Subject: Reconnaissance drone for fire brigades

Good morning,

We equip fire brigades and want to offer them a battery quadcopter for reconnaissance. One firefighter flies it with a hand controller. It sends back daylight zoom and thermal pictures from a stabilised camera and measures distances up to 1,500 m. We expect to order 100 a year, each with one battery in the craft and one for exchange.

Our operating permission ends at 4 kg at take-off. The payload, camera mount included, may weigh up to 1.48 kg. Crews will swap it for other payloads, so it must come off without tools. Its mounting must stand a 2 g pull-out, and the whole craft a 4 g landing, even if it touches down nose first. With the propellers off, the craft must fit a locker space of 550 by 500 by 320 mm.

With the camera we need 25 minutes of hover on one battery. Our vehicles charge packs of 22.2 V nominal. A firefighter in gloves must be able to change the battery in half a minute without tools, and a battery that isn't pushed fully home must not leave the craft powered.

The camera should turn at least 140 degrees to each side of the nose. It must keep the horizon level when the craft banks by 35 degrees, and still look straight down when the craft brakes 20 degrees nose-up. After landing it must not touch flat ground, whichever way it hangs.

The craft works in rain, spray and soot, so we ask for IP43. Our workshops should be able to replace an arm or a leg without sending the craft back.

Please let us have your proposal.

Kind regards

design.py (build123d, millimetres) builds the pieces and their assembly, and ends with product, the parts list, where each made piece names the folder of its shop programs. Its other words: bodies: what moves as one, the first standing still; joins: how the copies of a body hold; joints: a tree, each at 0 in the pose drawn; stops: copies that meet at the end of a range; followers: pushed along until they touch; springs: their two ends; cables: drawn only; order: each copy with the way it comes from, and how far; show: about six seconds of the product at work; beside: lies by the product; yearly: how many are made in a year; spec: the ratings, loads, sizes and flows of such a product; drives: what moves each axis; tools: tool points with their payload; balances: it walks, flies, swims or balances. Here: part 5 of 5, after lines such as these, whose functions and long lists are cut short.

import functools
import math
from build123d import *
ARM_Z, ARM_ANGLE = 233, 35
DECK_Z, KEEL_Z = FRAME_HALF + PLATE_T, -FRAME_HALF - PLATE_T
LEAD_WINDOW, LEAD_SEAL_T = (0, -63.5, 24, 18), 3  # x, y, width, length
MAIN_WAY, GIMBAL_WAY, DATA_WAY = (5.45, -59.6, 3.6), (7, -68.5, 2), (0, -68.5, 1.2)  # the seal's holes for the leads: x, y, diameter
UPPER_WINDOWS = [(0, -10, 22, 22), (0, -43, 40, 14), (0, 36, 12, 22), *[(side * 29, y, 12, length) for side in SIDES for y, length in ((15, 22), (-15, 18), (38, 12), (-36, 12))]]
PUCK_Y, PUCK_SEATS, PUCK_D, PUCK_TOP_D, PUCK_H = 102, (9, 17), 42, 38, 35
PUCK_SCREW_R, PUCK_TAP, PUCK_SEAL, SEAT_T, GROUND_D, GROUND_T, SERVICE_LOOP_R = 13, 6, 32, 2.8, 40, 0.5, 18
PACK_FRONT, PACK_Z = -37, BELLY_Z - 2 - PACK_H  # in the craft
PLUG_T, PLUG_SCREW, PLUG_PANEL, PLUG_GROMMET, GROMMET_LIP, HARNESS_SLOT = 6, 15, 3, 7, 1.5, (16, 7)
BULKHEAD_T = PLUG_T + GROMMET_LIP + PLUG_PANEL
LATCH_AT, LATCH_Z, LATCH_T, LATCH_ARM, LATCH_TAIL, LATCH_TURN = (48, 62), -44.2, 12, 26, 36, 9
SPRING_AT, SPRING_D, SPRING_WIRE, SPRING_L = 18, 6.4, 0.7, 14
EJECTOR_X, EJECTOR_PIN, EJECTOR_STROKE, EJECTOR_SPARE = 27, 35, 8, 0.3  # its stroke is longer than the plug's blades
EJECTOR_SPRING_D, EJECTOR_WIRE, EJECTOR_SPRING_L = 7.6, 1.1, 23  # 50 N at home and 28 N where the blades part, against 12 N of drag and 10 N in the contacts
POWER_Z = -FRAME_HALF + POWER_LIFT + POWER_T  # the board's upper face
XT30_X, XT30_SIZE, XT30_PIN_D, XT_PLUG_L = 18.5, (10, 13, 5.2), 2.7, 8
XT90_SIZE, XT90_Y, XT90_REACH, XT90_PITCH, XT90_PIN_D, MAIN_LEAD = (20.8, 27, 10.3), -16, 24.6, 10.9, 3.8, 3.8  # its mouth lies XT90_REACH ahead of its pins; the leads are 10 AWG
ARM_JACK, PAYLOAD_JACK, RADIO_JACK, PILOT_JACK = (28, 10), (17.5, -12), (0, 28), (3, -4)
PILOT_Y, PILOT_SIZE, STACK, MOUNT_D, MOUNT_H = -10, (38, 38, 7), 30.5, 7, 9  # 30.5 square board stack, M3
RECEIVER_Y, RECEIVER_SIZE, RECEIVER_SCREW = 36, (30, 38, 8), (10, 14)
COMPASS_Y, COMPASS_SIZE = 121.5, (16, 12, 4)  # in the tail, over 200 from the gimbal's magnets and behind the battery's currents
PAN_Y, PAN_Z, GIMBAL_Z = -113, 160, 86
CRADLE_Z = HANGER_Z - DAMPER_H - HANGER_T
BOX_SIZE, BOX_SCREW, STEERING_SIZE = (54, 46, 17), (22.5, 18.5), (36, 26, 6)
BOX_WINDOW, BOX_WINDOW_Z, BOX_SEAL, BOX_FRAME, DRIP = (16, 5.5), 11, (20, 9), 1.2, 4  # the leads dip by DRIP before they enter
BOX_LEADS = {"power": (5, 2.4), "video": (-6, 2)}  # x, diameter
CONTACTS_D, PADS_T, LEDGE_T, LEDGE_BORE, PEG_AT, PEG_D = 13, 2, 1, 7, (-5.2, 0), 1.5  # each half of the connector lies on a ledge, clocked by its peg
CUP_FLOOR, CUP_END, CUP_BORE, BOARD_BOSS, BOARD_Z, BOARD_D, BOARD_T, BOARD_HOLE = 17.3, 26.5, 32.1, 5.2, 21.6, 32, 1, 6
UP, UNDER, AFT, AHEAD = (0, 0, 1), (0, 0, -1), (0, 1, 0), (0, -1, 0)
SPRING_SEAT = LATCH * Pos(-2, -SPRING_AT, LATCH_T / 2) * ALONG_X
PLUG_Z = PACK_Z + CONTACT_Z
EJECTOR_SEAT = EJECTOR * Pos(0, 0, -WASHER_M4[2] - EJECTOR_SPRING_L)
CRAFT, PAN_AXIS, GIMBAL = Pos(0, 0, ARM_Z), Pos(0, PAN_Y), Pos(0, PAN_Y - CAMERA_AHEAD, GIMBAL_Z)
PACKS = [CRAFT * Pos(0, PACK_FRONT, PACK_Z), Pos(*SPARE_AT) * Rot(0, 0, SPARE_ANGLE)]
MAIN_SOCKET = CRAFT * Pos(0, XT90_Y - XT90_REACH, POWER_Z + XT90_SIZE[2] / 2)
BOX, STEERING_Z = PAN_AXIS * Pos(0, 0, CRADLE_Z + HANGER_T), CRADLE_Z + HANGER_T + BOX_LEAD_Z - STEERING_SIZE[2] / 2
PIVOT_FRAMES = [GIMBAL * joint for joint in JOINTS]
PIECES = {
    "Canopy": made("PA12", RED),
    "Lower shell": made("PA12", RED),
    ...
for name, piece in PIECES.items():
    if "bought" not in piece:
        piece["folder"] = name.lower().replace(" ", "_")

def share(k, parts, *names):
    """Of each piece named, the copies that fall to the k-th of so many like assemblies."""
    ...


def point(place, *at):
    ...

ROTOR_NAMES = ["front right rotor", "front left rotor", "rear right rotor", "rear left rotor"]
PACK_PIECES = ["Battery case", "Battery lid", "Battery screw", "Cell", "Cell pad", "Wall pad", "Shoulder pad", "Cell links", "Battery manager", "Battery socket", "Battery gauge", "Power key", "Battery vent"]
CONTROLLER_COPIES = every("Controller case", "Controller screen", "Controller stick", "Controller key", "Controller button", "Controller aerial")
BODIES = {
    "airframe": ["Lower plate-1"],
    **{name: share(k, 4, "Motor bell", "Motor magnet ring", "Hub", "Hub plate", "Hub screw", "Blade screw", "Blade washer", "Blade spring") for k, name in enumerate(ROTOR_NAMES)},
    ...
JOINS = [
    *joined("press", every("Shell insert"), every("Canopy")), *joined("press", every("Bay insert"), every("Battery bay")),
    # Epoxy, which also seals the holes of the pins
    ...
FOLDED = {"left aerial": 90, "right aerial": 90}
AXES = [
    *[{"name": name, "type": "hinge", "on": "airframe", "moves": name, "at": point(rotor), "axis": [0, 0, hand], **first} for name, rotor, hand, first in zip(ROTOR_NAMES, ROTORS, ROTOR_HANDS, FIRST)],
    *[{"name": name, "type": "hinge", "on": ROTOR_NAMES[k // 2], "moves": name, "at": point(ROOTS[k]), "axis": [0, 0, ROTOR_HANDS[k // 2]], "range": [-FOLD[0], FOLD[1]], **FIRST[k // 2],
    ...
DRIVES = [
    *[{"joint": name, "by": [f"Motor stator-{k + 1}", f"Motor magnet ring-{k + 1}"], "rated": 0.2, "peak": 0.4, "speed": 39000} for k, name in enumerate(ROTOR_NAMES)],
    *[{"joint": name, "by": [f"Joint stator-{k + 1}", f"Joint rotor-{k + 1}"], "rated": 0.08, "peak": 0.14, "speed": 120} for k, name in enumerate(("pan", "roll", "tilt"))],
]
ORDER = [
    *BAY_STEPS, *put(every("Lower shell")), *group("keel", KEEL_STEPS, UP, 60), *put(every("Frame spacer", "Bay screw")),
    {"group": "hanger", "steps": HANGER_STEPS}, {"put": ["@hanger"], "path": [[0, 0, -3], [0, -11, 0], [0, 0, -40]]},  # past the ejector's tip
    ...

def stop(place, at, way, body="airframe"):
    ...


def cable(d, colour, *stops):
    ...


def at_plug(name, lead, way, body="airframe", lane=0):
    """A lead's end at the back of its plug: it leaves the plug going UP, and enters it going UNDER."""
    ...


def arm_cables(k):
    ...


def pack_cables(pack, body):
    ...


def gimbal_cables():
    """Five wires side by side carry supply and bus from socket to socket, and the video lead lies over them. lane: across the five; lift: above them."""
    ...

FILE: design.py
def frame_cables():
    at = lambda place, way: stop(CRAFT, place, way)
    main_z, pilot_z, box_z = POWER_Z + XT90_SIZE[2] / 2, DECK_Z + MOUNT_H + PILOT_SIZE[2] / 2, STEERING_Z + STEERING_SIZE[2] / 2 - ARM_Z
    back, turn_y = PACK_FRONT - PLUG_T, PACK_FRONT - BULKHEAD_T - 1
    window, over = UPPER_WINDOWS[1][1], DECK_Z + RECEIVER_SIZE[2] + 1.1
    pilot = lambda lead: at_plug("Flight controller", lead, UNDER)

    def down_to_gimbal(side, lead):
        """Through the hull's seal, round a drip loop, and up into the box's seal."""
        x, y, (lane, _), bend = side * GIMBAL_WAY[0], GIMBAL_WAY[1], BOX_LEADS[lead], 7.2
        return [at((x + side * 4, y + 14, 7), AHEAD), at((x, y, -6), UNDER), at((x, y, box_z - DRIP + bend), UNDER), at((x, y - bend, box_z - DRIP), AHEAD),
                at((lane, PAN_Y + (BOX_SIZE[1] + LEAD_SEAL_T) / 2, box_z), AHEAD), at_plug("Gimbal controller", lead, UNDER)]

    def service_loop(j, z):
        """A turn of coax under a puck, which lets the canopy be lifted 140 and more while its plugs are reached."""
        y, r = j * PUCK_Y, SERVICE_LOOP_R
        return [at((0, y - j * 3.5, PUCK_SEATS[j > 0] - 5), (0, -j, 0)), at((r / 2, y - j * (r - 4), z + 1.5), (1, 0, 0)), at((r, y, z), (0, j, 0)), at((0, y + j * r, z), (-1, 0, 0)), at((-r, y, z), (0, -j, 0))]

    def over_the_receiver(x):
        return [at((x, 63.5, over - 6), UP), at((x, 57.5, over), AHEAD), at((x, RECEIVER_Y, over), AHEAD)]

    def half_turn(x):
        """From the bay's plug up through the hull's seal, on a radius of three diameters."""
        r = (main_z - PLUG_Z) / 2
        return [at((x, turn_y - r * math.sin(a), PLUG_Z + r - r * math.cos(a)), (0, -math.cos(a), math.sin(a))) for a in map(math.radians, range(0, 180, 45))]

    return [*[cable(MAIN_LEAD, colour, at((x, back, PLUG_Z), AHEAD), *half_turn(x), stop(MAIN_SOCKET, (x, -XT_PLUG_L, 0), AFT)) for x, colour in ((-MAIN_WAY[0], "red"), (MAIN_WAY[0], "black"))],
            cable(1.4, "white", at((0, back, PLUG_Z), AHEAD), at((0, DATA_WAY[1] + 7, PLUG_Z), AHEAD), at((*DATA_WAY[:2], PLUG_Z + 7), UP), at((*DATA_WAY[:2], -4), UP), at((2, -56, 5), AFT),
                  at((5, window - 3, DECK_Z), UP), pilot("battery")),
            cable(3, "black", at((*PILOT_JACK, POWER_Z), UP), at((PILOT_JACK[0], PILOT_JACK[1] - 11, 3.6), AHEAD), at((-4, window + 10, 3.6), AHEAD), at((-4, window - 1, (3.6 + pilot_z) / 2), UP), pilot("power")),
            cable(2, "red", at((*RADIO_JACK, POWER_Z), UP), at((0, RADIO_JACK[1] + 10, 3), AFT), at_plug("Radio", "power", UNDER)),
            cable(1.4, "white", at_plug("Radio", "data", UP), at((7, 63.5, 0), UP), *over_the_receiver(4), pilot("radio")),
            cable(1.4, "white", at_plug("Positioning receiver", "data", UP), at((23.5, 27, 19.5), AHEAD), at((15, 19.5, 24.5), (-1, -0.3, 0.3)), pilot("receiver")),
            *[cable(d, colour, at_plug("Compass", "data", UP, lane=lane), at((lane - 8, COMPASS_Y - 1 - lane, 2), (-1, -0.3, 0.3)), at((lane - 14.5, COMPASS_Y - 10, 3), AHEAD), at((lane - 14.5, 76, 3), AHEAD),
                    *over_the_receiver(lane - 8), at_plug("Flight controller", "compass", UNDER, lane=lane)) for d, colour, lane in ((0.8, "red", -1.2), (1.4, "white", 0), (0.8, "black", 1.2))],
            cable(1.4, "brown", *service_loop(-1, -1), at((-9, -80, 4), (1, 2, 1)), at((-4, -61, DECK_Z + 2), AFT), at((-10, window, DECK_Z + 3), AFT), at_plug("Positioning receiver", "front", UNDER)),
            cable(1.4, "brown", *service_loop(1, 8), at((-8, 82, 11), (2, -3, 1)), at((0, 66, DECK_Z + RECEIVER_SIZE[2] / 2), AHEAD), at_plug("Positioning receiver", "rear", UNDER)),
            cable(BOX_LEADS["power"][1], "black", at((*PAYLOAD_JACK, POWER_Z), UP), at((PAYLOAD_JACK[0], PAYLOAD_JACK[1] - 13, 7), AHEAD), *down_to_gimbal(1, "power")),
            cable(BOX_LEADS["video"][1], "blue", at_plug("Radio", "video", UP), at((-9, 40, 8), AHEAD), at((-9, -30, 8), AHEAD), *down_to_gimbal(-1, "video")),
            *[cable(d, colour, at_plug("Gimbal controller", lead, UP), stop(PAN_AXIS, (0, y, CRADLE_Z - LEDGE_T), UNDER)) for d, colour, lead, y in ((2.4, "black", "payload power", -1.7), (2, "blue", "payload video", 1.7))]]


product = {
    "name": "Reconnaissance quadcopter with three-axis camera gimbal",
    "yearly": 100,
    "pieces": PIECES,
    "bodies": BODIES,
    "joins": JOINS,
    "joints": AXES,
    "drives": DRIVES,
    "tools": [{"on": "Coupling socket-1", "at": point(PIVOT_FRAMES[0], 0, 0, CUP_END), "payload_kg": 1.48}],
    "balances": True,
    "stops": [*[{"joint": "latch", "at": end, "between": ["Battery latch-1", "Battery bay-1"]} for end in (0, LATCH_TURN)], {"joint": "battery", "at": 0, "between": ["Battery lid-1", "Battery bay-1"]},
              {"joint": "ejector", "at": -EJECTOR_SPARE, "between": ["Ejector washer-1", "Battery bay-1"]}, {"joint": "ejector", "at": EJECTOR_STROKE, "between": ["Ejector nut-1", "Battery bay-1"]}],
    "followers": [{"joint": "ejector", "between": ["Ejector-1", "Battery lid-1"], "toward": 1}],  # a battery that isn't latched is pushed off the plug
    "springs": [{"copy": "Latch spring-1", "from": ["latch", point(CRAFT * SPRING_SEAT)], "to": ["airframe", point(CRAFT * SPRING_SEAT, 0, 0, SPRING_L)]},
                {"copy": "Ejector spring-1", "from": ["airframe", point(CRAFT * EJECTOR_SEAT)], "to": ["ejector", point(CRAFT * EJECTOR_SEAT, 0, 0, EJECTOR_SPRING_L)]}],
    "beside": share(1, 2, *PACK_PIECES) + CONTROLLER_COPIES,
    # Battery rail: six cells, 22.2 V (25.2 V full), 18 A in loaded hover, 68 A peak with the gimbal. Cells, links with their fuse, manager, socket and plug (80 A each), then two 10 AWG leads to the power board's XT90 (90 A).
    #   The manager's data lead (white) gives the flight controller each cell's voltage, the temperature and its warnings; in flight the manager warns and doesn't cut.
    #   The plug's short data pin is bridged to another one there; when it parts on the ground, the manager cuts the power.
    #   Each rotor motor, 16 A peak: a 30 A speed controller in its pod, fed by two 18 AWG wires from an XT30; a white lead carries its throttle, three phase leads go up to the stator.
    #   Gimbal, behind its own 4 A fuse: 1.7 A for three motors at rated torque, 3.4 A with all stalled on a full battery, and 0.3 A for the camera; two 2 A contacts a pole at each plug.
    #   A black lead goes to the gimbal controller and on to the coupling. From there five wires (two red, two black, the white command bus) go to the pan board, and through the hollow shafts
    #   to the roll board, the tilt board and the video processor, which feeds the three sensors. Each board: 2.5 A driver for 1.15 A at most, angle sensor, three black wires to its stator.
    #   Video runs in the grey and the blue lead. Leads that pass a shaft or the coupling are threaded as bare crimps, and clicked into their housings beyond it.
    # 12 V rail: a converter on the power board, 3 A, for the radio alone (red lead, 0.33 A). The radio is screwed flat to the aluminium lower plate, which sheds its 4 W through the open belly.
    # 5 V rail: a converter on the power board, 2 A. Flight controller (black harness, with the throttles and the current signal), and from it receiver, compass and the radio's data (white leads).
    #   Each position lamp (yellow) lies behind its own resistor and resettable fuse, so a shorted lamp lead takes 1.1 A at most until that trips.
    # Coax (brown): both pucks to the receiver, each with a service loop, and both rods to the radio.
    # Stopping: the craft has no stop button, brake or fan. A guarded command from the hand controller cuts all four throttles; the key on the battery's rear face switches the rail.
    "cables": [*[wire for k in range(4) for wire in arm_cables(k)], *frame_cables(), *gimbal_cables(), *pack_cables(PACKS[0], "battery"), *pack_cables(PACKS[1], "airframe")],
    "order": ORDER,
    "show": [{"move": FOLDED, "seconds": 0.6},
             *[{"move": {**{name: 720 * n for name in ROTOR_NAMES}, **pose}, "seconds": 1.4, "steady": True}
               for n, pose in enumerate(({"pan": 100, "tilt": 30}, {"pan": -100, "tilt": 50, "roll": 25}, {"pan": -20, "tilt": 105, "roll": -25}, {"pan": 0, "tilt": 0, "roll": 0}), 1)]],
    "spec": {
        "grams": 2520 + 550,
        "volts": 22.2, "ip": 43,
        "loads": [{"on": "Hub-1", "newtons": 20, "way": UP},  # a rotor's full thrust
                  {"on": "Coupling socket-1", "newtons": 30, "way": UNDER},  # the rated payload in a 2 g pull-out
                  {"on": "Battery case-1", "newtons": 50, "way": UNDER},  # the battery in a 4 g landing
                  {"joint": "latch", "newtons": 50}],  # a thumb
    },
}
